We sell floor-care products under our own brand and have them made under contract. Customers with pets and long hair want a robot vacuum that also mops, with a dock that charges and empties it.

1. Volume is 60,000 sets a year, each a robot and a dock, at an ex-works cost of no more than EUR 95.
2. The robot is at most 370 mm across, soft bristles aside, and 110 mm high. It must turn round between chair legs 400 mm apart.
3. The dock is at most 270 mm wide, 200 mm deep and 370 mm high. The set weighs no more than 6 kg without water.
4. Suction is 8 kPa. The robot draws 45 W at full suction and runs 150 minutes on the lowest setting.
5. It travels at 0.25 m/s or more and crosses door sills of 20 mm.
6. It never drives off a stair, and notices a touch of 5 N.
7. It maps rooms in the dark.
8. Nobody should have to cut hair out of it by hand.
9. It holds at least 0.25 l of dust and 0.2 l of water. It wets its cloth evenly and doesn't drip when parked.
10. The dock empties it into the 3 l bag that we already sell, which has a card collar about 51 mm wide. It must not run without a bag.
11. Owners take out dust, water, cloth and main brush without tools, and change the battery with an ordinary screwdriver.
12. The dock runs on 230 V. The set must pass EN 60335.
13. The maker moulds plastics and assembles small appliances. It has no two-colour presses, and final assembly is by hand.

**Design reasoning**

## What the targets mean in newtons and watt-hours

I expect the robot to weigh about 2.6 kg with water, so each drive tyre carries 13 N at most.

- **Sill:** a tyre of 34 mm radius on a 20 mm edge has a lever of √(34² − 14²) = 31 mm. Each wheel needs 13 × 0.031 = 0.40 N m.
- **Bump:** ½ × 2.6 × 0.3² = 0.12 J.
- **Running time:** 150 minutes from four 3.2 Ah cells (14.4 V, 46 Wh) allows 18 W on average. Cells of 2.6 Ah would last 125 minutes at that power.
- **Dock lid:** I allow 20 kPa of suction. On 0.030 m² that is 600 N.

## A round body with one tall part

| Question | Taken | Rejected | Why it loses |
|---|---|---|---|
| Plan | Round, 330 mm | Square-fronted, 370 mm | Its corners lie 262 mm from the centre and sweep 523 mm, against 400 allowed |
| Mapping | Spinning laser range finder | Ceiling camera | It saves 19 mm of height, but is blind in the dark |
| Wheel drive | Three gear stages | Two stages, same motor | 0.145 N m at peak, against 0.40 needed |
| Water | Pump | Gravity feed | It keeps dripping when parked |

The axle lies 7 mm behind the centre, so the robot sweeps about 345 mm as it turns. Battery, main board and caster sit ahead of the roller; bin and fan sit behind it. Tank and mop fill the tail. The top cover is at 81 mm, and only the turret reaches 100 mm.

## Climbing the sill

Each wheel hangs on an arm that holds its motor and gears. Three stages of 46:12 give 56:1. At 85 rpm the robot moves at 0.30 m/s. Peak torque is 0.5 N m, which covers the 0.40.

At that peak the last mesh carries 0.5 / 0.0138 = 36 N on teeth 4 mm wide. With a form factor of 0.3 the 12-tooth pinion sees 36 / (4 × 0.6 × 0.3) = 50 MPa, so it is glass-filled nylon. The tyre's middle lies 2.7 mm beyond the end of the axle's bronze bush, which keeps bending small.

A spring stretched from 26 to 60 mm pulls with about 7.6 N on a 47.5 mm lever. That gives 7.6 × 47.5 / 41 = 9 N at the tyre. The arm can drop 26 mm, and a switch reports a hanging wheel.

Torque isn't the whole case. Smooth friction alone can't lift a tyre over this edge, so the staggered tread blocks must hook it.

## Dirt in, hair off

The roller turns at 1,300 rpm through 7.7:1, with 2.7 N at its tips at rated torque. Bristles and fins reach about 0.7 mm into the floor. The mouth frame floats on two pins, so it rises over carpet while the roller's axis stays fixed.

A steel comb blade slides against a fixed one inside the roller. At the dock the roller reverses and a one-way clutch holds a cam, which strokes the blade 2 mm each turn. A spring of 13 to 20 N drives the return cut.

The fan's impeller has a 26 mm radius and turns at 40,000 rpm, so its tips move at 109 m/s. Then ρu² is 14 kPa, and 8 kPa asks for 56 % of it, which is reasonable for a bought blower.

## From bin to bag

The bin has three openings: from the roller, to the fan and to the dock. Their gaskets lie on faces that lean 6°, so they meet their seats only as the bin drops home and don't scrape on the way.

The dock's sprung charging pins touch 1.5 mm before its gasket does. The wheels have no brakes, and charging continues if the foam pushes the robot back a little. Ribs 15 mm deep stiffen the lid and 12 mm ribs the chamber's floor, which costs less mass than thick walls.

The dock's panel reaches down to 41 mm, 1 mm past the hole behind it. If it ended at 44 mm, above the robot's tank, it would leave a gap 2 mm high under its duct, with mains parts behind. The docked tank stays 1 mm clear of it.

## Even water

A peristaltic pump closes its own hose when it stops. Grooves in the mop carrier fork three times, so the ways to all eight spouts are equally long.

## Not hitting, not falling

The bumper moves 3 mm against two light springs and trips light barriers. The springs absorb under 0.01 J, so walls in the chassis take the rest of the blow. Three floor sensors look down at a radius of 145.5 mm. The front one is 37 mm ahead of the trailing caster's axle, which leaves 0.12 s at full speed.

## Materials and processes

At 60,000 a year, moulds pay for themselves. Every shell needs draft and has to leave its tool with few slides.

| Pieces | Material | Process and what it asks |
|---|---|---|
| Chassis, covers, bumper, ducts | ABS | Moulded; 0.6° on deep walls |
| Dock shell, bag chamber | ABS V0 | Deep mouldings; flame-retardant round mains parts |
| Gear cases | PC-ABS | Moulded; bush seats reamed |
| Gears | Acetal, PA6, PA6-GF30 | Precision moulding |
| Motor pinions | Brass | Turned and hobbed |
| Tyres, side brush | TPE | Moulded over inserts in a second tool, as there are no two-colour presses |
| Sensor windows, rear and dock panels | Dark PC | Moulded; clear to infrared |
| Cutter blades | Stainless 420 | Blanked, hardened, bevelled |
| Cutter cam | Tool steel | Metal injection moulding, hardened, ground |
| Gaskets, foam filters | Foam | Die-cut |

Cost decides the drives. The wheels, roller and lidar use brushed motors, and one first-stage gear serves both wheels and the roller. Motors, fan, pump, battery, sensors and dock supply are bought.

## Wiring

One board carries 20 sockets round its edges, each facing its harness. The wheel leads have slack at the arms. The lidar leads lie in loops, so they can be plugged in before the upper body goes down. The spinning head gets its power through two coils and sends data by light, so no wire crosses the joint.

## Assembly and service

Most modules drop into the chassis from above, then the board, bumper and upper body. The robot is turned over for the body screws, bumper strips, battery, roller, guard and side brush. The dock builds up from its base.

The top cover is held by magnets, and the bin lifts out under it. The tank pulls out at the rear and the mop unclips. Two latches free the guard, and the roller follows. The battery meets sprung contacts behind a door with two screws, which opens once the guard is off.

## Check

| Target | Verdict |
|---|---|
| EUR 95 | Not costed; brushed motors and the shared gear serve it |
| Robot 370 × 110 mm | Met: 332 × 100, with the side brush's rubber arms |
| Turn within 400 mm | Met: 345 |
| Dock 270 × 200 × 370 mm | Met: 238 × 173 with the cord's sleeve × 328 |
| 6 kg | 5.2 kg budgeted; to be weighed |
| 8 kPa | To be tested |
| 45 W | To be tested; fan, roller and side brush are rated at 44 W together, so with wheels and sensors it holds only if they run below their ratings; otherwise the roller must slow down at full suction, or the fan be a more efficient one |
| 150 minutes | To be tested; needs 18 W or less |
| 0.25 m/s | Met: 0.30 |
| 20 mm sill | To be tested |
| Stairs | To be tested |
| 5 N touch | Springs need under 3 N from the front; friction and touches from the side to be tested |
| Mapping in the dark | To be tested; the laser brings its own light |
| No hair cut by hand | To be tested |
| Dust, water | Met as held: about 0.28 l and 0.22 l, though some 0.03 l of the water lies below the tank's outlet. That leaves 0.19 l to mop with; if the buyer means 0.2 l of usable water, which is still to be asked, the outlet must sit about 1 mm lower, which takes a smaller valve, as the present one's flange ends 0.2 mm above the tank's floor |
| Even wetting, no drip | To be tested |
| 3 l bag, none missing | A sensor blocks the motor without a bag, and the chamber has room for 3 l. The collar's fit isn't shown: its slot is 51.2 mm wide for a card of about 51, so the buyer's bag has to be measured before release; how well the bin empties is to be tested |
| Care without tools, battery by screwdriver | Met |
| Dock on 230 V | Met: its motor and supply module are both 230 V units |
| EN 60335 | To be tested |

**Weak spots:**

- The nose's edge stands at 20.0 mm, with no reserve over the sill, so the rim of the bumper strips has to be raised before release. The belly lifts the caster only partly, and its roller of 13.75 mm radius must climb the last 10 mm. That takes a push of 3.5 times the caster's load, which has yet to be worked out against the tyres' grip.
- No floor sensor looks backward. The controller therefore reverses only over floor that the three sensors have just crossed: the robot drives up to the dock nose first, then turns and backs in.
- The cloth always touches the floor, so the mop has to come off for carpet.
- The side brush needs a screwdriver.
- Mains parts lie behind the air slots in the dock's sides, which the safety test has to judge. At 2 mm they are too narrow for that test's 3 mm pin.

design.py (build123d, millimetres) builds the pieces and their assembly, and ends with product, the parts list, where each made piece names the folder of its shop programs. Its other words: bodies: what moves as one, the first standing still; joins: how the copies of a body hold; joints: a tree, each at 0 in the pose drawn; stops: copies that meet at the end of a range; couples: gears, screws, belts and cables; followers: pushed along until they touch; rolls: how it runs on the floor; springs: their two ends; cables: drawn only; order: each copy with the way it comes from, and how far; show: about six seconds of the product at work; along: threaded on before the wire is fixed; limbs: a latch, tab or flap that bends as part of its piece; yearly: how many are made in a year; spec: the ratings, loads, sizes and flows of such a product; drives: what moves each axis; tools: tool points with their payload. Part 1 of 5:

FILE: design.py
"""Robot vacuum with mop, and its self-emptying dock. The nose points to -y, the robot's left is +x."""
import math
from collections import namedtuple
from functools import cache

from build123d import *


def polar(r, degrees, centre=(0, 0)):
    return (centre[0] + r * math.cos(math.radians(degrees)), centre[1] + r * math.sin(math.radians(degrees)))


def paired(*points):
    """Each point and its mirror image across the centre line."""
    return [(side * x, y) for x, y in points for side in (1, -1)]


SIDES = {"Left": 1, "Right": -1}
DRAFT, DEEP = 1, 0.6  # degrees, on short and on deep walls
PILOT = {2.2: 1.75, 2.6: 2.05, 2.9: 2.3, 3.5: 2.8}  # cored holes for thread-forming screws
EAR = 2  # thickness of a screwed ear

# Body
BODY_R, REAR_R, FRONT_R, STEP_R, SHOULDER = 165, 162.5, 151, 142, 142
WALL, SKIN = 2.5, 2.2
BELLY_Z, LEDGE_Z, RIM_Z, DECK_Z, TOP_Z, HEIGHT = 10, 17.8, 20, 75, 81, 100
FLOOR_Z = BELLY_Z + WALL
RAMP_AT, RAMP_R, RAMP_SLOPE = (0, 30), 146, 0.2
DARK_SCREWS = paired((36.5, -138), (143, -11.5))
BRIGHT_SCREWS = [(85, -103), *paired((130, 79))]  # the rear pair lies under the mop
POST_Z, POST_SEAT_Z = 23, 20.8
COVER_R, COVER_Z = 155, 78.6
MAGNETS = paired((100, -85), (45, 135))
VENT_Y, VENT_Z, VENT_PITCH, VENT_COUNT = 47, (39, 47, 55), 5, 11
KEY_Y, KEY_HALF, KEY_WIDTH, KEY_ARM_Z, KEY_ARM_T, KEY_ROOT_X, KEY_SWING = -94, 22, 20, 68, 1.8, 40, 0.7
KEY_PLACES = [(0, KEY_Y - KEY_HALF / 2), (0, KEY_Y + KEY_HALF / 2)]
KEY_SCREWS = [(KEY_ROOT_X, y) for _, y in KEY_PLACES]

# Bumper
BUMPER_R, BUMPER_TOP, BUMPER_END, BUMPER_TRAVEL, LIP_R = 164.6, 77, 8.5, 3, 160.4
STRIP_R, STRIP_Z, BUMPER_Z, SILL_Z = 146.5, 15, 17.5, 20.4
STRIP_SCREW_R, STRIP_ANGLES = 157.5, (17.4, 56.4, 83.3)  # from the nose
STRIP_SCREWS = [polar(STRIP_SCREW_R, a - 90) for a in STRIP_ANGLES]
TONGUE_X, TONGUE_Z, GUIDE_Y = STRIP_SCREWS[0][0], RIM_Z + 0.2, -139.3
GUIDE_R, TONGUE_END = 2, GUIDE_Y + 4.6
BUMPER_SPRING_Y, BUMPER_SPRING_Z, BUMPER_SPRING_L = -147, 26.5, 20
FLAG_X, FORK_Y, FORK_Z = 66, -128, 23
FORK_SCREWS = paired((FLAG_X, FORK_Y + 8))
WINDOW_HALF, WINDOW_Z = 37, (34, 59)
BAND_Z, BAND_END = (20.8, 23.3), -13
LASER_Y, LASER_Z = -149.5, 28
LASER_SCREWS = paired((26, -146))
CLIFF_R, CLIFF_ANGLES, CLIFF_L, CLIFF_W, CLIFF_Z = 145.5, (0, 66.5, -66.5), 31, 8, 14.5

# Gears: teeth, modules and the two planes of a gear case
PINION, WHEEL_TEETH, IDLER_TEETH, ROLLER_TEETH = 12, 46, 37, 24
FINE, COARSE, SHIFT = 0.5, 0.6, 0.3
CASE_WALL, SEAM, CASE_DEPTH, PLANE_A, PLANE_B, FACE = 1.6, 7, 14.5, 2.8, 7.1, 4
GEAR_PIN_Z, LID_SEAT, SPIGOT_D, SPIGOT_H = 0.9, 8.8, 3.8, 0.8
Motor = namedtuple("Motor", "d length boss boss_length shaft screws thread pitch")  # screws: between the two tapped holes
RF_370, RS_385, RF_300 = Motor(24.4, 30.8, 6.4, 1.7, 2, 17, 3, 0.5), Motor(27.7, 37.8, 10, 2.6, 2.3, 16, 2.5, 0.45), Motor(24.4, 12.3, 6.2, 1.6, 2, 16, 2, 0.4)


def span(module, a, b):
    return module * (a + b) / 2


# Drive wheels. An arm is drawn with its origin on the axle, x to the rear, y up and z outboard.
WHEEL_X, WHEEL_Y, WHEEL_R, TYRE_W, TREAD_BLOCKS, RIM_R, WHEEL_WEB, HUB_Z = 107, 7, 34, 16, 18, 30, -4, (-6.8, 2.6)
ARM_X, ARM_R, ARM_SLOPE, ARM_DROP = 116, 16.2, 12, 35
PIVOT, PIVOT_X, PIVOT_L = (-41, -15.5), 94, 42
PIVOT_Y, PIVOT_Z = WHEEL_Y + PIVOT[0], WHEEL_R + PIVOT[1]
ARM_SECOND = polar(span(COARSE, PINION, WHEEL_TEETH), 180 - ARM_SLOPE)
ARM_FIRST = polar(span(COARSE, PINION, WHEEL_TEETH), 180 - ARM_SLOPE, ARM_SECOND)
ARM_MOTOR = polar(span(FINE, PINION, WHEEL_TEETH), 180 - ARM_SLOPE, ARM_FIRST)
ARM_SCREWS = [(-17, -16.6), (-52, -8), (-29, 22.5)]
ARM_HOOK, SPRING_X, ANCHOR = (-46, 32), 124.5, (26, 68)
AXLE_D, AXLE_FLAT, AXLE_Z, AXLE_FLATS, CLIP_Z, BUSH_Z, BUSH_SEAT = 5, 1.75, (-17.4, 6.8), (-6.3, 2), -15.9, -6.2, 7.92
AXLE_GROOVES = (CLIP_Z, 4.8)  # for the clip, and to key the gear
WELL_X, WELL_Y, WELL_Z = (97, 118, 133), (-36.7, 26.4, 45.4), 26
HOOD_Y, SHELF_Z, SWITCH_AT, SWITCH_STROKE, PLUNGER_Z = -11, 53.5, (131.3, 4.6), 2.5, 59.8
ARM_FINGER = [(-37, 23.5), (-39, 35.5)]  # root and tip
HOUSING_SCREWS = [(91.5, -21), (107, 51.5), (138.5, 3)]

# Caster
CASTER_Y, CASTER_WELL_R, CASTER_R, CASTER_TRAIL = -116, 24.4, 23, 8
CASTER_ROLLER_R, CASTER_ROLLER_W, CASTER_ROOF_Z, CASTER_SEAT_Z, SLEEVE_Z = 13.75, 22.6, 29.5, 35, 46
STEM_D, STEM_L, STEM_HEAD, STEM_GROOVE = 4, 19, (3.4, 1.2), SLEEVE_Z + 0.2 - CASTER_ROOF_Z
CLIP_GROOVE = (3.2, 0.65)  # for a DIN 6799 clip of size 3.2

# Side brush: each arm is an arc through three points, and its bristles follow a line of (x, y, width).
BRUSH_AT, BRUSH_HUB_R, BRUSH_Z, DISH_R, DISH_DEPTH = (-103, -85.5), 13.5, 7.5, 43, 2.4
BRUSH_ARMS = [((8, -3), (9.5, -17), (1.5, -29.7)), ((-3, -8.5), (-15, -15.8), (-28, -13.7))]
BRUSH_FANS = [((0, 0, 2.6), (12, -1.5, 3), (25, -7, 6.5), (40.5, -16.5, 17)), ((0, 0, 2.6), (12, 0.5, 2.8), (24, 1.5, 6), (37.5, 2.5, 14))]
STUB_TUFT_ANGLE, TUFT_D, TUFT_DEPTH, TUFT_SKEW = 106, 2.5, 6, 8
SIDE_MOTOR_AT, SIDE_DRIVE_Z, SPOKE_Z = (-84, -82), 24, 6.7
SIDE_SCREWS = [(-88, -103), (-101, -66), (-68, -72)]

# Roller, its drive and the mouth. The gear case is drawn with its origin on the roller's axis, x to the front and y up.
ROLLER_Y, ROLLER_Z, CORE_R, CORE_X = 9, 19.5, 11, (-73.5, 76.5)
ROLLER_R = ROLLER_Z + 0.7  # fins and bristles wipe the floor
COMB_X, COMB_PITCH, COMB_TEETH, BLADE_T, BLADE_BACK = -68, 2, 71, 0.5, -4.6
TUFT_ANGLES, FIN_ANGLES, TUFT_COUNT, STRIP_SEAT = (-50, 130), (60, 240), 39, 10.4  # about x, from straight down
CAM_X, CAM_TRACK, CUTTER_STROKE, CAP_X = 79.5, 6.5, 2, 81.7
CAM_R, CAM_HUB_R, CAM_HUB_L, CAM_NOSE, CAM_GAP, CAM_BORE, CAP_SEAT = 8.4, 3, 8.4, 0.5, 0.6, 3.08, 11.3
BLADE_SPRING_X, BLADE_SPRING_L, PAD_HALF = -10, 14, 59
BED_X, HEEL_PLAY = (CORE_X[0] + 1.2, CORE_X[1] - 2.4), 0.3  # both blades rest on this bed beyond each end of their slit
BALANCE_D, BALANCE_L, BALANCE_X, BALANCE_Z = 6, 22, (-43, 43), 6  # steel pins that balance the blades and their comb
DRIVE_X, SPLIT_Z = -78, 19.2
DRIVE_IDLER = (0, span(COARSE, IDLER_TEETH, ROLLER_TEETH))
DRIVE_FIRST = polar(span(COARSE, PINION, IDLER_TEETH), 140, DRIVE_IDLER)
DRIVE_MOTOR = polar(span(FINE, PINION, WHEEL_TEETH), 50, DRIVE_FIRST)
DRIVE_LID_SCREWS = [(14.2, 25.5), (-18, 13.7), (-19.7, 41)]
BRACE_FOOT, BRACE_HEAD = 4, 2.3  # a brace's ends, from the screw in the foot and from that in the lid
DRIVE_BORE, DRIVE_SEAT, DRIVE_BEARING_Z, SQUARE = 10, 15, (CASE_WALL, CASE_WALL + 4), 5.4  # for a 6700 bearing
DRIVE_SCREWS, TUNNEL_SCREWS = [(-86.5, -13), (-86.5, 39)], [(-70, -19), (62, -19), (59, 49.5)]
THROAT_X, THROAT_Z, THROAT_END = (-26, 28), (25, 39), 50.8
GUARD_HALF, GUARD_Y, GUARD_Z, LATCH_X, TAB_X = 94.5, (-16.4, 50), 8, 77.5, 76
MOUTH_X, MOUTH_HALF, MOUTH_Y, FRAME_HALF, FRAME_Y, GAP_HALF, GAP_Y = 4, 74.5, (-7, 26.7), 80.4, (-11.7, 38), 82, (-12.7, 42.8)
FLOAT_PIN, FLOAT_PIN_R, FLOAT_ANGLE, LIP_Z = (-9, 9.4), 1.5, 6, 5
SCOOP_Y, SCOOP_Z = 32.4, 18.5
MOUTH_SCREWS = [(MOUTH_X + x, y) for x, y in paired((21, 33.4), (69.5, 33.4))]
MOUTH_WINDOW_X = 48

# Battery and main board
DOOR_X, DOOR_Y, DOOR_SCREWS = (-63, -10), (-109, -15.4), [(-15, -84), (-15, -30)]
BAY_X, BAY_Y, BAY_Z = (-59.5, -20.5), (-96, -22), 51
BATTERY_LEAD, DOOR_TONGUES = (-45, -28), (-34, -60)
BOARD_HALF, BOARD_Y, BOARD_Z, BOARD_T = 71, (-119, -49), 58, 1.6
BOARD_SCREWS = paired((66, -54), (50, -114))
# The board's sockets: the way that each one faces, and its place along that edge
REAR, FRONT, LEFT, RIGHT = (0, 1), (0, -1), (1, 0), (-1, 0)
SOCKETS = {
    "battery": (REAR, -53), "roller": (REAR, -38), "speaker": (REAR, -21), "pump": (REAR, -11), "lidar": (REAR, 2), "charge": (REAR, 15), "lidar motor": (REAR, 29), "dock receiver": (REAR, 40), "fan": (REAR, 54),
    "right barrier": (FRONT, -39), "laser": (FRONT, 8), "front cliff": (FRONT, 22), "left barrier": (FRONT, 39),
    "left wheel": (LEFT, -82), "left drop": (LEFT, -67), "left cliff": (LEFT, -97),
    "right wheel": (RIGHT, -82), "right drop": (RIGHT, -67), "right cliff": (RIGHT, -97), "side brush": (RIGHT, -108)}


def socket_mouth(name):
    (dx, dy), along = SOCKETS[name]
    return (dx * BOARD_HALF, along) if dx else (along, BOARD_Y[dy > 0])


# Bin, air way and water way
BIN_X, BIN_Y, BIN_TOP, BIN_WALL, FILTER_X = (-76, 52), (53, 103), 72, 1.8, 37.5
GRIP_AT, BIN_RIBS_X, BIN_RIBS_Y, BIN_LUG = (-40, sum(BIN_Y) / 2), (-60, 42), (BIN_Y[0] + 10, BIN_Y[1] - 10), 14
OUTLET_Y, OUTLET_Z = (67, 98), (22, 39)
PORT_Z, PORT_W, PORT_H = 59, 26, 14
# The bin's three gaskets lie on lands that lean, so that they meet their seats only as the bin wedges home: middle, opening and width of each
LAND, LAND_LEAN, GASKET_T, GASKET_GAP = 1.6, 6, 3, 2.1
SEALS = {"front": ((sum(THROAT_X) / 2, sum(THROAT_Z) / 2), (THROAT_X[1] - THROAT_X[0], THROAT_Z[1] - THROAT_Z[0], 3)),
         "end": ((sum(OUTLET_Y) / 2, sum(OUTLET_Z) / 2), (OUTLET_Y[1] - OUTLET_Y[0], OUTLET_Z[1] - OUTLET_Z[0], 4)),
         "rear": ((0, PORT_Z), (PORT_W + 4, PORT_H + 5.4, 4))}
DUCT_X, DUCT_Y, DUCT_TOP = (54.5, 111), (61, 104), 43.5
DUCT_SCREWS = [(80, 57.5), (114.5, 76)]
GRILLE_BARS, GRILLE_PITCH, GRILLE_BAR = 4, 6, 1.6
FAN_AT, FAN_R, FAN_Z, FAN_EAR_Z = (92, 84), 33, 45.5, 54
FAN_SCREWS = [(61, 57), (77, 120)]
PANEL_HALF, PANEL_TOP, CONTACT_X, CONTACT_Y, PANEL_FIN_Z = 50, 72.5, 36, 160, 53
RECEIVERS = paired((46, 144))
PANEL_EDGE_Y, PORT_MOUTH, PANEL_SCREWS = 153, BIN_Y[1] + 2.5, paired((24, 140))
PUMP_AT, PUMP_Z, PUMP_SCREWS = (-88, 81), 29.8, [(-104, 65), (-104, 97)]
COUPLING_AT, DRIP_AT, SPEAKER_AT = (-88, 19), (-84, 59), (-140, 45)

# Tank and mop
TANK_HALF, TANK_Y, TANK_TOP, TANK_ROOF_Z, WING_X, TANK_FLOOR_R = 108, 107.5, 40.5, 45, 124, 157.5
PANEL_Z, FILL_AT, CATCH_AT = TANK_ROOF_Z + 0.2, (0, 135), (0, 150)
SEAM_HALF, SEAM_Y = 62, 52.6
MOP_HALF, MOP_Y, MOP_R, MOP_CENTRE, BINDING = 138, 53.8, 170.5, (0, -12.5), 4
CLOTH_T, MOP_HOOKS, HOOK_TAPES = 3.4, paired((124, 62), (114.5, 91)), [(0, 75), (0, 112)]
CARRIER_Z, HOOK_Z, WATER_Z, WATER_COVER_T = CLOTH_T + 1, 19, 7.2, 1.4
WICK_PITCH, GROOVE, GROOVE_PITCH = 32, 1.2, 3
WICKS = paired(*[(WICK_PITCH * (k + 0.5), DRIP_AT[1] + GROOVE_PITCH) for k in range(4)])
TAIL_Y, TAIL_R, TAIL_W, TAIL_PIN = 153.6, 4, 5, 12
TAIL_THROAT, TAIL_THROAT_Z = 1.4, TAIL_R - 0.25  # the rear roller's pin snaps through it

# Lidar
TURRET_R, COLLAR_R, SLIT_Z, CAP_T = 35, 38.5, (85, 93.5), 0.5
LIDAR_Z, LIDAR_EAR_Z, BELT_Z, PLATFORM_Z, HEAD_R = 56, 66, 64.3, 70, 28
LIDAR_MOTOR_AT, BELT_R, PULLEY_R = (50, 10), 25, 5
LIDAR_SCREWS, COIL_LEADS = [polar(44, a) for a in (125, 210, 330)], [(0, 16.5), (-13, -14)]
HEAD_SCREWS, LIDAR_BOARD_SCREWS = paired((19, 8)), [polar(29.5, a) for a in (140, 270)]
LIDAR_MOTOR_SCREWS = [polar(RF_300.screws / 2, a, LIDAR_MOTOR_AT) for a in (11, 191)]

# Dock, drawn about the middle of its foot
DOCK_W, DOCK_D, DOCK_CORNER, DOCK_H, DOCK_WALL = 238, 166, 68, 325, 2.5
FOOT_Z, DOCK_FEET = 1, paired((88, -50), (98, 49))
DOCK_FLOOR = FOOT_Z + DOCK_WALL
DOCKED_Y, DOCK_GAP = 229, 60
PIN_STROKE, PIN_ENDS = 4, (2, 10.5)  # the charging plungers meet the robot 1.5 before the gasket does
NICHE_Y, NICHE_HALF, NICHE_Z, NICHE_BLEND, NICHE_EDGE = -60.5, 72, 104, 9, 3
DOCK_PANEL_HALF, DOCK_PANEL_Z = 64, (41, 94)  # covers the duct's hole in the shell
DOCK_VENT_Y, DOCK_VENT_Z = (-14, 46), (58, 104)
DOCK_MOTOR_AT, RISER_AT, CHAMBER_Z, FLANGE_Z = (52, 22), (0, -38), 140, 320
DOCK_POSTS, DOCK_BOARD_SCREWS = [(-66, 50), (-66, -42), (72, -42)], [(-92, 5), (-38, 5)]
DOCK_PANEL_PEGS, BEACON_Z, CORD_AT = paired((54, 80)), 87, (-42, 22)
CORD_D, CORD_SQUEEZED, CLAMP_Y = 5.6, 5, 60
CLAMP_Z, CLAMP_SCREWS = CORD_AT[1] + CORD_SQUEEZED / 2, [(CORD_AT[0] + x, CLAMP_Y) for x in (-7, 7)]
LID_HINGE, KNUCKLE_HALF, LID_OPEN, PLUG_AT = (80, 323.5), 30, 98, (-10, 122, 18)


# ---------------------------------------------------------------- outlines and features
def rect(x0, x1, y0, y1, r=0):
    with BuildSketch() as s:
        with Locations(((x0 + x1) / 2, (y0 + y1) / 2)):
            RectangleRounded(abs(x1 - x0), abs(y1 - y0), r) if r else Rectangle(abs(x1 - x0), abs(y1 - y0))
    return s.sketch


def rects(points, w, h, r=0):
    with BuildSketch() as s:
        with Locations(*points):
            RectangleRounded(w, h, r) if r else Rectangle(w, h)
    return s.sketch


def discs(points, d):
    with BuildSketch() as s:
        with Locations(*points):
            Circle(d / 2)
    return s.sketch


def disc(r, at=(0, 0)):
    return discs([at], 2 * r)


def ring(inner, outer, at=(0, 0)):
    return disc(outer, at) - disc(inner, at)


def poly(*corners):
    """A polygon; a third number rounds that corner."""
    with BuildSketch() as s:
        Polygon(*[c[:2] for c in corners], align=None)
        for x, y, r in (c for c in corners if len(c) == 3):
            fillet(s.vertices().sort_by_distance((x, y, 0))[0], r)
    return s.sketch


def rounded(sketch, points, r):
    """The sketch with the corners nearest to these points rounded."""
    face = sketch.face()
    return Sketch([face.fillet_2d(r, [face.vertices().sort_by_distance((*p, 0))[0] for p in points])])


def hull(*circles):
    """The outline of a band round circles (centre, radius), given counter-clockwise."""
    ways = [math.degrees(math.atan2(b[1] - a[1], b[0] - a[0]) - math.acos((p - q) / math.dist(a, b))) for (a, p), (b, q) in zip(circles, circles[1:] + circles[:1])]
    with BuildSketch() as s:
        with BuildLine():
            for k, (centre, r) in enumerate(circles):
                following, next_r = circles[(k + 1) % len(circles)]
                CenterArc(centre, r, ways[k - 1], (ways[k] - ways[k - 1]) % 360)
                Line(polar(r, ways[k], centre), polar(next_r, ways[k], following))
        make_face()
    return s.sketch


def around(sketch, angles):
    """Copies of a sketch, turned about the origin."""
    return Sketch([face.rotate(Axis.Z, a) for a in angles for face in sketch.faces()])


def both(sketch):
    """A sketch and its mirror image across the centre line."""
    images = [face.mirror(Plane.YZ) for face in sketch.faces()]
    return Sketch([*sketch.faces(), *[face if face.normal_at().Z > 0 else -face for face in images]])


def drafted(sketch, start, end, taper=DRAFT, along="Z"):
    """Solids drawn from start to end, whose sides lean in on the way. Along X the sketch is (y, z); along Y, (x, z)."""
    plane, way = {"X": (Plane.YZ, 1), "Y": (Plane.XZ, -1), "Z": (Plane.XY, 1)}[along]
    solids = []
    for face in sketch.faces():
        solid = Solid.extrude(face.moved(Pos(0, 0, way * start)), (0, 0, way * (end - start)))
        if taper:
            sides = [f for f in solid.faces() if abs(f.normal_at().Z) < 0.5]
            solid = solid.draft(sides, Plane((0, 0, way * start), z_dir=(0, 0, way * (end - start))), taper)
        solids.append(solid.moved(plane.location))
    return solids


def pad(sketch, start, end, taper=DRAFT, along="Z"):
    add(drafted(sketch, start, end, taper, along))


def pocket(sketch, start, end, taper=DRAFT, along="Z"):
    add(drafted(sketch, start, end, taper, along), mode=Mode.SUBTRACT)


def turned(*profile, at=(0, 0)):
    """A solid of revolution about z from corners (r, z) or (r, z, radius)."""
    return Solid.revolve(poly(*profile).face().moved(Plane.XZ.location), 360, Axis.Z).moved(Pos(*at))


def bosses(points, screw, top, root, depth=7, d=None):
    """Screw bosses that widen toward their root, each with its cored pilot hole."""
    pad(discs(points, d or 2 * screw + 0.4), top, root, -DEEP)
    pocket(discs(points, PILOT[screw]), top, top + math.copysign(depth, root - top), DEEP)


def gear(module, teeth, shift=0):
    """An involute outline of 20 degrees, with a tooth on +x and 0.12 module of backlash."""
    pitch, pressure = module * teeth / 2, math.radians(20)
    base, root, tip = pitch * math.cos(pressure), pitch - module * (1.25 - shift), pitch + module * (1 + shift)

    def half(r):
        roll = math.acos(min(1, base / r))
        return math.degrees((math.pi / 2 + 2 * shift * math.tan(pressure) - 0.12) / teeth + math.tan(pressure) - pressure - math.tan(roll) + roll)

    start, step, edges = max(base, root), 360 / teeth, []
    for k in range(teeth):
        rise, fall = ([polar(r, k * step + way * half(r)) for r in (start, (start + tip) / 2, tip)] for way in (-1, 1))
        gap = [fall[0], *([polar(root, k * step + half(start) + 1), polar(root, (k + 1) * step - half(start) - 1)] if start > root else []), polar(start, (k + 1) * step - half(start))]
        edges += [Edge.make_three_point_arc(*rise), Edge.make_line(rise[2], fall[2]), Edge.make_three_point_arc(*fall[::-1])]
        edges += [Edge.make_line(a, b) for a, b in zip(gap, gap[1:])]
    return Sketch([Face(Wire(edges))])


def bearing(a, b):
    """The direction from a to b, in degrees."""
    return math.degrees(math.atan2(b[1] - a[1], b[0] - a[0]))


def meshing(centre, teeth, phase, other, other_teeth):
    """The angle at which the other gear stands in mesh with this one."""
    line = bearing(centre, other)
    return line + 180 + 180 / other_teeth - (phase - line) * teeth / other_teeth


# ---------------------------------------------------------------- chassis and covers
def shoulders(inset=0):
    """What lies behind the bumper's two ends."""
    x, corner = SHOULDER - inset * math.sqrt(2), REAR_R - 1.7 - inset
    left = [(x - 20, -20), (corner, corner - x, 10 - inset), (corner + 9, 100), (corner + 9, 200)]
    return poly(*left, *[(-c[0], *c[1:]) for c in left[::-1]])


def plan(front_r, inset=0):
    return disc(front_r) + shoulders(inset)


@cache
def belly(inset=0):
    """The underside as one solid; with an inset, the room above it."""
    z, r, top = BELLY_Z + inset, REAR_R - inset, RIM_Z + bool(inset)
    with BuildPart() as p:
        pad(plan(STEP_R - inset, inset + 0.3), top if inset else LEDGE_Z, z - 1, 3)
        if not inset:
            pad(plan(FRONT_R), RIM_Z, LEDGE_Z)
        add(turned((0, z), (r - 9.5, z), (r - 4.5, z + 1.3), (r - 0.4, z + 5.5), (r, top), (0, top)), mode=Mode.INTERSECT)
        # The nose ramps up, to ride over sills; a dish clears the side brush.
        add(turned((RAMP_R - 10, z - 10 * RAMP_SLOPE), (RAMP_R + 27, z + 27 * RAMP_SLOPE), (RAMP_R + 27, 0), (RAMP_R - 10, 0), at=RAMP_AT), mode=Mode.SUBTRACT)
        add(turned((0, 0), (DISH_R + 5, 0), (DISH_R + 5, z - DISH_DEPTH / 2), (DISH_R - 10, z + DISH_DEPTH, 40), (0, z + DISH_DEPTH), at=BRUSH_AT), mode=Mode.SUBTRACT)
    return p.part


def wheel_opening(grow=0):
    (x0, x1, x2), (y0, y1, y2), r = WELL_X, WELL_Y, 2 + grow
    return poly((x0 - grow, y0 - grow, r), (x2 + grow, y0 - grow, r), (x2 + grow, y1 + grow, r), (x1 + grow, y1 + grow, 2), (x1 + grow, y2 + grow, r), (x0 - grow, y2 + grow, r))


def door_outline(grow=0):
    (x0, x1), (y0, y1) = DOOR_X, DOOR_Y
    return poly((x0 - grow, y0 - grow, 7), (x1 + grow, y0 - grow), (x1 + grow, y1 + grow), (x0 - grow, y1 + grow)) - disc(CASTER_WELL_R + 1.4 - min(grow, 0), (0, CASTER_Y))


def battery_bay(grow=0):
    return rect(BAY_X[0] - grow, BAY_X[1] + grow, BAY_Y[0] - grow, BAY_Y[1] + grow, 2 + grow)


def tongue_windows(x):
    """Through the foot of the battery's bay, for the door's tongues."""
    return drafted(rects([((x + BAY_X[0] + 0.5) / 2, y) for y in DOOR_TONGUES], BAY_X[0] + 0.5 - x, 10.8), FLOOR_Z, FLOOR_Z + 2.4, 0)


def at_cliffs(w, h, r):
    return around(rects([(0, -CLIFF_R)], w, h, r), CLIFF_ANGLES)


def duct_outline(inset=0):
    return rect(DUCT_X[0] + inset, DUCT_X[1] - inset, DUCT_Y[0] + inset, DUCT_Y[1] - inset, 4 - inset)


def tank_room():
    """The tank's bay, open to the rear, and the hole for the water coupling."""
    return drafted(rect(-TANK_HALF - 0.4, TANK_HALF + 0.4, FLOOR_Z, TANK_ROOF_Z - 2.2), TANK_Y - 0.3, 200, -DEEP, "Y") + drafted(discs([COUPLING_AT], 6), TANK_Y, TANK_Y - 4, 0, "Y")


def on_floor(sketch, top, taper=DEEP):
    """A wall or post that widens downward and ends inside the chassis' floor, wherever that lies."""
    add([solid - under_floor() for solid in drafted(sketch, top, BELLY_Z, -taper)])


@cache
def under_floor():
    return drafted(rect(-200, 200, -200, 200), 0, LEDGE_Z + 0.9, 0)[0] - belly(WALL / 2)


@cache
def make_chassis():
    posts, caster = DARK_SCREWS + BRIGHT_SCREWS, (0, CASTER_Y)
    tank_bay = drafted(rect(-TANK_HALF - 3, TANK_HALF + 3, TANK_Y - 2.7, 175), FLOOR_Z - 0.5, TANK_ROOF_Z, DEEP)[0]
    with BuildPart() as p:
        add(belly())
        add(belly(WALL) - tank_bay, mode=Mode.SUBTRACT)
        # Bay for the tank, open to the rear
        add(tank_bay & turned((0, RIM_Z - 1), (REAR_R - 0.2, RIM_Z - 1), (REAR_R - 0.5, TANK_ROOF_Z), (0, TANK_ROOF_Z)))
        add(tank_room(), mode=Mode.SUBTRACT)
        pocket(rect(-TANK_HALF - 0.7, TANK_HALF + 0.7, TANK_Y, 170) - disc(TANK_FLOOR_R), 5, FLOOR_Z + 1, 0)
        pocket(rect(-7, 7, CATCH_AT[1] - 3.9, CATCH_AT[1] + 2.2), 5, FLOOR_Z + 1, 0)
        # Caster well, battery bay, cliff sensor pads and the collar of the side drive
        on_floor(disc(CASTER_WELL_R + 1.6, caster), CASTER_SEAT_Z + 2.2, DRAFT)
        pad(disc(4.2, caster), CASTER_SEAT_Z + 2, SLEEVE_Z)
        on_floor(rect(DOOR_X[0] - 2, DOOR_X[1] + 2, DOOR_Y[0] - 2, DOOR_Y[1] + 1, 4), FLOOR_Z + 2.2)
        pad(battery_bay(2), FLOOR_Z + 2, BAY_Z + 2, DEEP)
        pad(at_cliffs(CLIFF_L + 5, CLIFF_W + 4.4, 2), RIM_Z, CLIFF_Z)
        on_floor(at_cliffs(CLIFF_L + 5.2, CLIFF_W + 4.6, 2) & disc(STEP_R - 1), RIM_Z)
        pad(disc(17.7, BRUSH_AT), RIM_Z, BELLY_Z + DISH_DEPTH + 2.3, -DRAFT)
        # Coamings of the wheel wells, with saddles for the arms' pivot pins
        pad(both((wheel_opening(2.2) & rect(0, 200, PIVOT_Y - 4, 60)) + rect(PIVOT_X - 1.6, WELL_X[0], PIVOT_Y - 4, PIVOT_Y + 4) + rect(WELL_X[2], PIVOT_X + PIVOT_L + 1.6, PIVOT_Y - 4, PIVOT_Y + 4)), WELL_Z, FLOOR_Z - 0.1, -DEEP)
        for end in (BELLY_Z - 1, WELL_Z + 1):
            pocket(both(wheel_opening()), FLOOR_Z, end, -DEEP)
        pocket(both(rect(WELL_X[0] - 0.1, WELL_X[2] + 0.1, PIVOT_Y - 5, PIVOT_Y + 1)), FLOOR_Z + 1.3, WELL_Z + 1, -DEEP)
        pocket(both(rect(PIVOT_X - 0.1, PIVOT_X + PIVOT_L + 0.1, PIVOT_Y - 1.52, PIVOT_Y + 1.52)), PIVOT_Z - 1.5, WELL_Z + 1, -DEEP)
        # Seats for what stands on the floor of the chassis
        pad(duct_outline() + rect(DUCT_X[0], DUCT_X[1], DUCT_Y[1] - 6, TANK_Y - 1.5), RIM_Z, FLOOR_Z - 0.1, -DRAFT)
        pocket(duct_outline(1.8), RIM_Z + 1, FLOOR_Z)
        add(gasket_room("end") & drafted(duct_outline(-0.5), FLOOR_Z + 1, RIM_Z + 1, -DRAFT)[0], mode=Mode.SUBTRACT)
        pad(rects([(BIN_X[0] - 1.05, y) for y in BIN_RIBS_Y] + [(BIN_X[1] + 1.4, BIN_Y[0] + 5)], 1.8, 6), FLOOR_Z - 0.1, FLOOR_Z + 5)
        pad(rects([(x, BIN_Y[0] - 1.4) for x in BIN_RIBS_X], 10, 1.8) + rects([(x, BIN_Y[1] + 1.35) for x in BIN_RIBS_X], 1.8, 2.4), FLOOR_Z - 0.1, FLOOR_Z + 5)
        pad(rects([SPEAKER_AT], 8.6, 22), FLOOR_Z - 0.1, FLOOR_Z + 14)
        pocket(rects([SPEAKER_AT], 5, 24), FLOOR_Z + 0.5, FLOOR_Z + 15, -DEEP)
        pad(rects(RECEIVERS, 9.8, 10.8, 2) - rects(RECEIVERS, 7.1, 8.1, 1), TANK_ROOF_Z - 0.1, TANK_ROOF_Z + 3, 0)
        pad(discs([DRIP_AT], 3.6), FLOOR_Z - 0.1, FLOOR_Z + 6)
        on_floor(rects(paired((TONGUE_X, BUMPER_SPRING_Y + BUMPER_SPRING_L + 0.8)), 8.8, 1.6) + rects(paired(*[(TONGUE_X + x, BUMPER_SPRING_Y + BUMPER_SPRING_L - 1.9) for x in (-3.6, 3.6)]), 1.6, 4), BUMPER_SPRING_Z + 3.5)
        on_floor(rects(paired((TONGUE_X, BUMPER_SPRING_Y + BUMPER_SPRING_L - 1.9)), 1.4, 4), BUMPER_SPRING_Z - 2.6)
        # Pegs guide the bumper's tongues, and a wall behind each takes the blow
        on_floor(discs(paired((TONGUE_X, GUIDE_Y)), 2 * GUIDE_R + 2), RIM_Z)
        pad(discs(paired((TONGUE_X, GUIDE_Y)), 2 * GUIDE_R), RIM_Z - 0.1, TONGUE_Z + 3)
        on_floor(rects(paired((TONGUE_X, TONGUE_END + BUMPER_TRAVEL + 1.22)), 8.6, 2.4), TONGUE_Z + 3.2)
        pad(discs([(8, KEY_Y - 2)], 4), BOARD_Z, CASTER_SEAT_Z + 1, -DEEP)
        pad(at_hooks(0.97, 2.7, 8), HOOK_Z, FLOOR_Z - 0.1, -DEEP)  # catches for the mop's hooks
        # Stiffening ribs
        pad(rects([(35, -70), (0, -55)], 1.5, 70) + rect(-8, 76, -70.75, -69.25), FLOOR_Z - 0.1, FLOOR_Z + 5)
        # Bosses, tied to the walls that they stand near
        on_floor(discs(posts, 10), POST_Z, DRAFT)
        for points, top in ((paired(*HOUSING_SCREWS), WELL_Z), (SIDE_SCREWS, SIDE_DRIVE_Z), (FORK_SCREWS, FORK_Z)):
            on_floor(discs(points, 5.6), top)
            pocket(discs(points, PILOT[2.6]), top, top - 7, DEEP)
        (ax, ay), (bx, by), (cx, cy) = HOUSING_SCREWS
        pad(both(rect(ax + 1.2, WELL_X[0] - 1.5, ay - 2.3, ay + 2.3) + rect(bx - 2.3, bx + 2.3, WELL_Y[2] + 1.5, by - 1.2) + rect(WELL_X[2] + 1.5, cx - 1.2, cy - 2.3, cy + 2.3)), WELL_Z, FLOOR_Z - 0.1, -DEEP)
        pad(rects([(BAY_X[0] - 3, BOARD_SCREWS[1][1])], 4, 4.4), BAY_Z + 1, FLOOR_Z - 0.1, -DEEP)
        pad(rects([(DUCT_SCREWS[0][0], DUCT_Y[0] - 0.6)], 4.6, 2.4) + rects([(DUCT_X[1] + 0.6, DUCT_SCREWS[1][1])], 2.4, 4.6), RIM_Z, FLOOR_Z - 0.1, -DEEP)
        pad(disc(2.6, (BAY_X[1] + 1.6, BAY_Y[0] - 1.4)), CASTER_SEAT_Z + 2, FLOOR_Z + 2, -DEEP)
        bosses(BOARD_SCREWS, 2.6, BOARD_Z, FLOOR_Z - 0.1, 12)
        bosses(TUNNEL_SCREWS + DRIVE_SCREWS, 2.6, SPLIT_Z, FLOOR_Z - 0.1)
        bosses(DUCT_SCREWS + PUMP_SCREWS, 2.6, RIM_Z, FLOOR_Z - 0.1)
        bosses(LASER_SCREWS, 2.6, LASER_Z, RIM_Z - 0.1)
        bosses(FAN_SCREWS[:1], 2.6, FAN_EAR_Z, FLOOR_Z - 0.1, 12)
        bosses(FAN_SCREWS[1:], 2.6, FAN_EAR_Z, TANK_ROOF_Z - 0.1)
        bosses(PANEL_SCREWS, 2.6, PANEL_FIN_Z, TANK_ROOF_Z - 0.1)
        pad(discs(DOOR_SCREWS, 11.6), FLOOR_Z + 2, FLOOR_Z + 3.8)
        pad(discs(DOOR_SCREWS, 6.2) + rects([(x - 2.4, y) for x, y in DOOR_SCREWS], 4.8, 5.4), FLOOR_Z + 3, FLOOR_Z + 12)
        # Rooms and holes that the lower half of the mould forms
        pocket(disc(CASTER_WELL_R, caster), BELLY_Z - 1, CASTER_SEAT_Z)
        pocket(disc(2.06, caster), SLEEVE_Z, CASTER_SEAT_Z - 1, -DEEP)
        pocket(door_outline(), BELLY_Z - 1, FLOOR_Z, 0)
        pocket(battery_bay() - rects([(sum(BAY_X) / 2, BAY_Y[0])], 1.8, 4.8), FLOOR_Z - 1, BAY_Z, DEEP)  # a rib lets the pack in one way round only
        add(tongue_windows(DOOR_X[0] - 4), mode=Mode.SUBTRACT)
        pocket(rects([BATTERY_LEAD], 12, 6, 2), BAY_Z - 1, BAY_Z + 3, 0)
        pocket(rects([BATTERY_LEAD], 14, 6, 1), BAY_Z - 1, BAY_Z + 0.8, 0)
        pocket(discs(DOOR_SCREWS, 9), FLOOR_Z - 1, FLOOR_Z + 1.5, 0)
        pocket(discs(DOOR_SCREWS, PILOT[2.9]), FLOOR_Z + 1.5, FLOOR_Z + 10.5, DEEP)
        pocket(at_cliffs(CLIFF_L + 0.2, CLIFF_W + 0.2, 2), BELLY_Z, RIM_Z + 0.01, -DEEP)
        pocket(rect(-CLIFF_L / 2 - 3, CLIFF_L / 2 + 3, -CLIFF_R - 6, -CLIFF_R + CLIFF_W / 2 + 0.2), RIM_Z, CASTER_SEAT_Z + 3, -DEEP)
        pocket(disc(16.1, BRUSH_AT), BELLY_Z, RIM_Z + 1)
        pocket(discs(posts, 7.8), BELLY_Z - 1, POST_SEAT_Z)
        pocket(discs(posts, 3.9), POST_SEAT_Z - 1, POST_Z + 1, 0)
        pocket(discs([DRIP_AT], 1.6), BELLY_Z - 1, FLOOR_Z + 7, DEEP)
        pocket(rect(-SEAM_HALF, SEAM_HALF, SEAM_Y, SEAM_Y + 2, 0.9), BELLY_Z - 0.1, BELLY_Z + 0.8, 0)  # groove ahead of the mop
        pocket(rects(paired((LATCH_X, GUARD_Y[1] + 1)), 19, 8, 3.6), BELLY_Z - 0.1, BELLY_Z + 1, 45)  # finger wells behind the guard's latches
        # Opening of the roller, and slots for the guard and the mop
        pocket(rect(MOUTH_X - GAP_HALF, MOUTH_X + GAP_HALF, *GAP_Y) + rect(-GUARD_HALF + 1, GUARD_HALF - 0.1, ROLLER_Y - 11, ROLLER_Y + 11)
               + rect(MOUTH_X - GAP_HALF - 2.4, MOUTH_X + GAP_HALF + 2.4, FRAME_Y[1] - 7, FRAME_Y[1] + 1), BELLY_Z - 1, FLOOR_Z + 0.1, 0)
        pocket(both(rect(LATCH_X - 11, LATCH_X + 11, GAP_Y[1] - 1, GUARD_Y[1] + 0.15) + rect(TAB_X - 0.3, TAB_X + 6.3, GUARD_Y[0] - 0.15, GAP_Y[0] + 0.5)), BELLY_Z - 1, FLOOR_Z + 0.1, 0)
        pocket(float_seats(), BELLY_Z - 1, FLOAT_PIN[1] + FLOAT_PIN_R + 0.1, 0)
        pocket(at_hooks(-1.6, 0.9, 5.6), BELLY_Z - 1, FLOOR_Z + 0.1, 0)
    return p.part


@cache
def make_battery_door():
    with BuildPart() as p:
        pad(door_outline(-0.2), FLOOR_Z, BELLY_Z, 0)
        add(belly(), mode=Mode.INTERSECT)
        pad(discs(DOOR_SCREWS, 8.6), FLOOR_Z - 0.1, FLOOR_Z + 1.5)
        # Two tongues carry the edge opposite the screws on the chassis' floor
        tongue = poly(*[(DOOR_X[0] + u, FLOOR_Z + z) for u, z in ((-2.2, 0), (3.2, 0), (2, 1.8), (-1.2, 1.8), (-2.2, 1))])
        for y in DOOR_TONGUES:
            pad(tongue, y - 5, y + 5, 0, "Y")
        pocket(discs(DOOR_SCREWS, 6.2), BELLY_Z - 0.1, FLOOR_Z - 0.1)
        pocket(discs(DOOR_SCREWS, 3.3), BELLY_Z, FLOOR_Z + 2, 0)
    return p.part


def upper_form(inset=0):
    """The upper body as one solid; with an inset, the room under it."""
    bottom, rim, r = RIM_Z - bool(inset), TOP_Z - 1 - inset, REAR_R - inset
    lean = (rim - bottom) * math.tan(math.radians(DEEP))
    with BuildPart() as p:
        pad(plan(FRONT_R - 0.2 - inset, inset), bottom, rim + 1, DEEP)
        add(turned((0, bottom), (r, bottom), (r - lean, rim, 3.6 - inset), (COVER_R + 0.5 + inset, rim), (COVER_R + 0.4 + inset, DECK_Z + SKIN - inset), (0, DECK_Z + SKIN - inset)), mode=Mode.INTERSECT)
    return p.part


def key_outline(grow=0):
    return hull(*[((0, KEY_Y + way * (KEY_HALF - KEY_WIDTH / 2)), KEY_WIDTH / 2 + grow) for way in (-1, 1)])


def wall_vents(side):
    """Exhaust on the left; on the right, the speaker's"""
    slots = [(VENT_Y + VENT_PITCH * (k + row % 2 / 2), z) for row, z in enumerate(VENT_Z) for k in range(VENT_COUNT - row % 2)]
    return [drafted(rects([(y, z)], 2, 5.5, 0.9), side * math.sqrt((REAR_R - SKIN - 1.3) ** 2 - y * y), side * BODY_R, -DEEP, "X")[0] for y, z in slots]


def wall_notches():
    """From below: for the laser, the cliff sensors, the bumper's tongues and flags, the tank and the rear panel."""
    notches = [
        (rect(-31, 31, -FRONT_R - 2, -FRONT_R + 8), WINDOW_Z[1] + 2),
        (around(rect(-CLIFF_L / 2 - 3, CLIFF_L / 2 + 3, -FRONT_R - 2, -CLIFF_R + 2), CLIFF_ANGLES[1:]), LASER_Z),
        (both(rect(TONGUE_X - 5.2, FLAG_X + 6, -FRONT_R, -126)), BUMPER_SPRING_Z + 5),
        (both(around(rect(-6, 6, -FRONT_R - 2, -CLIFF_R), STRIP_ANGLES[1:2])), TONGUE_Z + 2.3),
        (rect(-TANK_HALF - 3.6, TANK_HALF + 3.6, TANK_Y, 170), TANK_ROOF_Z + 0.1),
        (rect(-PANEL_HALF - 1.2, PANEL_HALF + 1.2, 145, 168), PANEL_TOP + 0.2)]
    return [solid for outline, top in notches for solid in drafted(outline, RIM_Z - 1, top)]


@cache
def make_upper_body():
    posts, deck_top = DARK_SCREWS + BRIGHT_SCREWS, DECK_Z + SKIN
    with BuildPart() as p:
        add(upper_form())
        add(upper_form(SKIN), mode=Mode.SUBTRACT)
        # Posts down to the chassis, cored from under the top cover and tied to the wall
        pad(discs(posts, 7.4), POST_Z, DECK_Z + 0.1, -DEEP)
        for at in DARK_SCREWS:
            pad(around(rect(math.hypot(*at) + 1, FRONT_R - 2.1, -2.2, 2.2), [bearing((0, 0), at)]), POST_Z + 0.2, DECK_Z + 0.1, -DEEP)
        pocket(discs(posts, 5), deck_top + 0.1, POST_Z + 14, DEEP)
        pocket(discs(posts, PILOT[3.5]), POST_Z, POST_Z + 12, DEEP)
        # Ribs that hold the side cliff sensors down, and ribs under the deck
        pad(around(rect(-0.6, 0.6, -FRONT_R + 1.8, -CLIFF_R), CLIFF_ANGLES[1:]), LASER_Z, DECK_Z + 0.1, -DEEP)
        pad(rect(-70, 70, -46, -44.6) + rects(paired((56, -85)), 1.4, 80), DECK_Z + 0.1, DECK_Z - 4)
        bosses(LIDAR_SCREWS, 2.6, LIDAR_EAR_Z + EAR, DECK_Z + 0.1)
        bosses(KEY_SCREWS, 2.2, KEY_ARM_Z + KEY_ARM_T, DECK_Z + 0.1, 5.6)
        pad(discs(MAGNETS, 9), DECK_Z + 0.1, DECK_Z - 1.4)
        pocket(discs(MAGNETS, 6.1), deck_top + 0.1, deck_top - 2, 0)
        # Openings in the deck: turret, keys, bin
        pocket(disc(COLLAR_R + 0.4), DECK_Z - 1, deck_top + 1, 0)
        pocket(key_outline(0.6), DECK_Z - 1, deck_top + 1, 0)
        past_gaskets = rect(THROAT_X[0] - 5, THROAT_X[1] + 5, BIN_Y[0] - 7, BIN_Y[1], 2) + rect(-21, 21, BIN_Y[0], BIN_Y[1] + 8, 2)
        pocket(rect(BIN_X[0] - 1.8, BIN_X[1] + 7, BIN_Y[0] - 4, BIN_Y[1] + 4.5, 3) + past_gaskets, DECK_Z - 1, deck_top + 1, 0)
        # Ribs that hold the bin against its gaskets
        pad(rects([(x, BIN_Y[0] - 4.8) for x in BIN_RIBS_X], 2, 8) + rects([(BIN_X[0] - 4.8, y) for y in BIN_RIBS_Y], 8, 2), DECK_Z, BIN_TOP - 3)
        add(wall_notches(), mode=Mode.SUBTRACT)
        add(wall_vents(1) + wall_vents(-1), mode=Mode.SUBTRACT)
    return p.part


@cache
def make_top_cover():
    deck_top = DECK_Z + SKIN
    with BuildPart() as p:
        add(turned((COLLAR_R + 0.4, deck_top), (COLLAR_R + 2, deck_top), (COLLAR_R + 2.1, COVER_Z), (COVER_R - 2.1, COVER_Z), (COVER_R - 2, deck_top), (COVER_R, deck_top), (COVER_R - 0.1, TOP_Z, 1.8), (COLLAR_R + 0.5, TOP_Z, 0.6)))
        pad(ring(124, 125.4), COVER_Z + 0.1, deck_top, 0)
        pad(rects([(x, sum(BIN_Y) / 2) for x in (BIN_X[0] + 15, BIN_X[1] - 15)], 1.4, 36), COVER_Z + 0.1, BIN_TOP + 2.2)  # holds the bin down
        pad(discs(MAGNETS, 9), COVER_Z + 0.1, deck_top, 0)
        pocket(discs(MAGNETS, 6.1), deck_top - 0.1, deck_top + 2, 0)
        pocket(key_outline(0.4), COVER_Z - 0.1, TOP_Z + 1, 0)
    return p.part


@cache
def make_keys():
    """Start and home keys on two spring arms."""
    gap = rect(-20, 20, KEY_Y - 0.6, KEY_Y + 0.6)
    with BuildPart() as p:
        pad(key_outline() - gap, KEY_ARM_Z, TOP_Z, DEEP)
        pocket(key_outline(-1.4) - rect(-20, 20, KEY_Y - 2, KEY_Y + 2), KEY_ARM_Z - 0.1, TOP_Z - 1.6, DEEP)
        pad(rects([(KEY_ROOT_X / 2 + 3.6, y) for _, y in KEY_PLACES], KEY_ROOT_X - 11, 6) + rect(KEY_ROOT_X - 4, KEY_ROOT_X + 4, KEY_Y - 15, KEY_Y + 15, 2), KEY_ARM_Z, KEY_ARM_Z + KEY_ARM_T, 0)
        pad(discs(KEY_PLACES, 2.4), BOARD_Z + BOARD_T + 5.25, TOP_Z - 1.5, -DEEP)
        pocket(discs(KEY_SCREWS, 2.6), KEY_ARM_Z - 1, KEY_ARM_Z + 2, 0)
    return p.part


# ---------------------------------------------------------------- bumper
def bumper_r(z):
    return BUMPER_R - (z - BUMPER_Z) * math.tan(math.radians(DEEP))


def bumper_layer(inner, outer, z0, z1):
    """A shell that follows the bumper's face, between two distances from it."""
    return turned((bumper_r(z0) + inner, z0), (bumper_r(z0) + outer, z0), (bumper_r(z1) + outer, z1), (bumper_r(z1) + inner, z1))


def within_lip():
    """The room inside the bumper's lip, which narrows downward."""
    return turned((0, BUMPER_Z), (LIP_R - 0.6, BUMPER_Z), (LIP_R, BUMPER_TOP), (0, BUMPER_TOP))


def ahead_of_ends():
    """The bumper's ends lean by their draft, and are rounded at the top."""
    top = BUMPER_TOP + 0.5
    lean = (top - BUMPER_Z) * math.tan(math.radians(DEEP))
    return drafted(poly((-200, BUMPER_Z), (BUMPER_END, BUMPER_Z), (BUMPER_END - lean, top, 5), (-200, top)), -200, 200, 0, "X")[0]


def window_hole(inset=0):
    return drafted(rect(inset - WINDOW_HALF, WINDOW_HALF - inset, WINDOW_Z[0] + inset, WINDOW_Z[1] - inset, 2 - inset), -152, -200, 0, "Y")[0]

@cache
def make_bumper():
    screws, top_r = paired(*STRIP_SCREWS), bumper_r(BUMPER_TOP)
    with BuildPart() as p:
        add(turned((bumper_r(SILL_Z) - SKIN, SILL_Z), (bumper_r(SILL_Z), SILL_Z), (top_r, BUMPER_TOP, 2.6), (LIP_R - 1, BUMPER_TOP), (LIP_R - 1, BUMPER_TOP - 2), (top_r - SKIN, BUMPER_TOP - 2, 0.6)))
        add(ahead_of_ends(), mode=Mode.INTERSECT)
        # Ribs that carry the strips' bosses and the flags for the two light barriers
        flags = both(rect(FLAG_X - 0.7, FLAG_X + 0.7, -BODY_R, FORK_Y - 2))
        pad(both(around(rect(-0.8, 0.8, -BUMPER_R + 1.8, 1 - LIP_R), STRIP_ANGLES)), SILL_Z, BUMPER_TOP - 1.9, -0.5)
        pad(flags & ring(LIP_R - 1, BUMPER_R - 1.8), FORK_Z + 3, BUMPER_TOP - 1.9, -0.5)
        add(within_lip(), mode=Mode.SUBTRACT)
        pad(flags & disc(LIP_R), FORK_Z + 3, FORK_Z + 6, 0)
        add([solid & within_lip() for solid in drafted(discs(screws, 5.4) + both(around(rect(-0.9, 0.9, -LIP_R - 1, -STRIP_SCREW_R), STRIP_ANGLES)), BUMPER_Z, BUMPER_SPRING_Z + 3.5, DEEP)])
        pocket(discs(screws, PILOT[2.6]), BUMPER_Z, BUMPER_Z + 8.5, DEEP)
        # Tongues that ride on the chassis' ledge, with guide slots and spring seats
        pad(both(rect(TONGUE_X - 4.2, TONGUE_X + 4.2, STRIP_SCREWS[0][1] + 1.6, TONGUE_END)), TONGUE_Z, TONGUE_Z + 2, 0)
        pad(both(around(rect(-2.4, 2.4, -STRIP_SCREW_R + 1.4, -CLIFF_R - 1), STRIP_ANGLES[1:2])), TONGUE_Z, TONGUE_Z + 2, 0)
        pad(both(rect(TONGUE_X - 4.2, TONGUE_X + 4.2, STRIP_SCREWS[0][1] + 1.6, BUMPER_SPRING_Y + 2)), TONGUE_Z + 2, BUMPER_SPRING_Z + 3.5, DEEP)
        pocket(both(rect(TONGUE_X - 2.7, TONGUE_X + 2.7, BUMPER_SPRING_Y, BUMPER_SPRING_Y + 4)), BUMPER_SPRING_Z - 2.6, BUMPER_SPRING_Z + 4, -DEEP)
        pocket(both(hull(((TONGUE_X, GUIDE_Y - BUMPER_TRAVEL - 0.3), GUIDE_R + 0.2), ((TONGUE_X, GUIDE_Y - 0.2), GUIDE_R + 0.2))), TONGUE_Z - 1, TONGUE_Z + 3, 0)
        add(window_hole(), mode=Mode.SUBTRACT)
    return p.part


@cache
def make_front_window():
    z0, z1 = WINDOW_Z
    with BuildPart() as p:
        add(bumper_layer(-SKIN - 0.1, -0.4, z0 - 1, z1 + 1) & window_hole(0.15))
        add(bumper_layer(-SKIN - 1.2, -SKIN, z0 - 4, z1 + 4) & window_hole(-3))
        add(bumper_layer(-SKIN - 2, -SKIN, z0 - 1, z1 + 1) & window_hole(2), mode=Mode.SUBTRACT)
    return p.part


@cache
def make_rub_band():
    with BuildPart() as p:
        add(bumper_layer(0, 0.8, *BAND_Z))
        add(drafted(rect(-200, 200, -200, BAND_END), 0, 40, 0), mode=Mode.INTERSECT)
    return p.part


def strip_outline(side):
    """The left strip's outline; the right one also clears the side brush."""
    outline = ring(STRIP_R, BUMPER_R) & poly((0.1, -200), (200, -200), (200, BUMPER_END), (160.5, BUMPER_END), (140, BUMPER_END - 20.5), (0.1, BUMPER_END - 20.5))
    outline -= at_cliffs(CLIFF_L + 10.8, 20.2, 1.5)
    if side < 0:
        hub = (-BRUSH_AT[0], BRUSH_AT[1])
        outline -= hull((hub, 21.5), ((84, -111), 5))
    return outline


def strip(side):
    with BuildPart() as p:
        pad(strip_outline(side), SILL_Z, STRIP_Z, 0)
        # The rim is a ramp that lifts the nose on to a sill of 20.
        add(turned((STRIP_R - 1, STRIP_Z), (LIP_R, STRIP_Z), (BUMPER_R - 0.1, SILL_Z - 0.4), (BUMPER_R - 0.1, SILL_Z), (LIP_R + 1.8, SILL_Z), (LIP_R - 0.3, BUMPER_Z), (STRIP_R - 1, BUMPER_Z)), mode=Mode.INTERSECT)
        pocket(discs(STRIP_SCREWS, 5.5), STRIP_Z - 0.1, STRIP_Z + 1.2, 0)
        pocket(discs(STRIP_SCREWS, 3), STRIP_Z, BUMPER_Z + 1, 0)
        if side < 0:
            mirror(about=Plane.YZ, mode=Mode.REPLACE)
    return p.part


def make_left_strip():
    return strip(1)


def make_right_strip():
    return strip(-1)


@cache
def make_cliff_window():
    """A dark cup with a lens for the emitter and one for the receiver."""
    flange = RIM_Z - CLIFF_Z
    with BuildPart() as p:
        pad(rects([(0, 0)], CLIFF_L + 0.2, CLIFF_W + 0.2, 2), flange + 1.5, 0.4, DEEP)
        pad(rects([(0, 0)], CLIFF_L + 4.4, CLIFF_W - 3), flange, flange + 1.5, 0)
        for x in (-6.2, 6.2):
            add(turned((0, -0.5), (1.6, -0.5, 4), (3.2, 0.5), (0, 0.5), at=(x, 0)))
        pocket(rects([(0, 0)], CLIFF_L - 2.4, CLIFF_W - 2.4, 1), flange + 1.6, 1.7, DEEP)
    return p.part


# ---------------------------------------------------------------- gears
def compound_gear(module):
    """A wheel of 46 teeth with a coarse pinion of 12 on its face, both running on one pin."""
    length, root = PLANE_B + FACE - PLANE_A, module * (WHEEL_TEETH / 2 - 1.25 - SHIFT)
    with BuildPart() as p:
        pad(gear(module, WHEEL_TEETH, -SHIFT), 0, FACE, 0)
        pad(gear(COARSE, PINION, SHIFT), FACE, length, 0)
        pocket(ring(3, root - 1.6), 0, FACE - 2)
        pocket(disc(1.04), FACE, length + 1, -DEEP)
        pocket(disc(1.04), FACE, -1, -DEEP)
    return p.part


def make_first_gear():
    return compound_gear(FINE)


def make_second_gear():
    return compound_gear(COARSE)


def pinion_for(motor):
    """Slides on to the motor's shaft, and is bonded with retaining compound."""
    with BuildPart() as p:
        pad(gear(FINE, PINION, SHIFT), 0, FACE, 0)
        pocket(disc(motor.shaft / 2), -1, FACE + 1, 0)
    return p.part


def make_motor_pinion():
    return pinion_for(RF_370)


def make_roller_pinion():
    return pinion_for(RS_385)


def d_section(play):
    """The wheel axle's section between its two flats."""
    return disc(AXLE_D / 2 + play) & rects([(0, 0)], 2 * AXLE_D, 2 * (AXLE_FLAT + play))


def axle_insert():
    return make_wheel_axle().moved(Pos(0, 0, -PLANE_A))


def make_wheel_gear():
    """Moulded over the axle's flats and groove."""
    with BuildPart() as p:
        pad(gear(COARSE, WHEEL_TEETH, -SHIFT), 0, FACE, 0)
        pad(disc(4.6), 0, -0.8)
        pocket(ring(4.8, 11.2), FACE, 2)
        add(axle_insert(), mode=Mode.SUBTRACT)
    return p.part


def make_idler_gear():
    with BuildPart() as p:
        pad(gear(COARSE, IDLER_TEETH, -SHIFT), 0, FACE, 0)
        pad(disc(1.85), 0, PLANE_A - PLANE_B, DEEP)
        pocket(ring(3, 8.5), FACE, 2)
        pocket(disc(1.04), 0, FACE + 1, -DEEP)
        pocket(disc(1.04), 0, -PLANE_B, -DEEP)
    return p.part


def make_roller_gear():
    """Its hub sits in a ball bearing and takes the roller's square end; its other end runs on a steel pin."""
    low, high = DRIVE_BEARING_Z
    with BuildPart() as p:
        pad(gear(COARSE, ROLLER_TEETH, SHIFT), PLANE_B, PLANE_B + FACE, 0)
        pad(disc(5.6), PLANE_B, high)
        pad(disc(DRIVE_BORE / 2 + 0.05), high, low, 0.55)
        pad(disc(DRIVE_BORE / 2 - 0.02), low, -3.5, DEEP)
        pocket(rects([(0, 0)], SQUARE + 0.2, SQUARE + 0.2), -3.5, 3, 0.55)
        pocket(disc(1.6), PLANE_B + FACE, 5, 0.5)
    return p.part
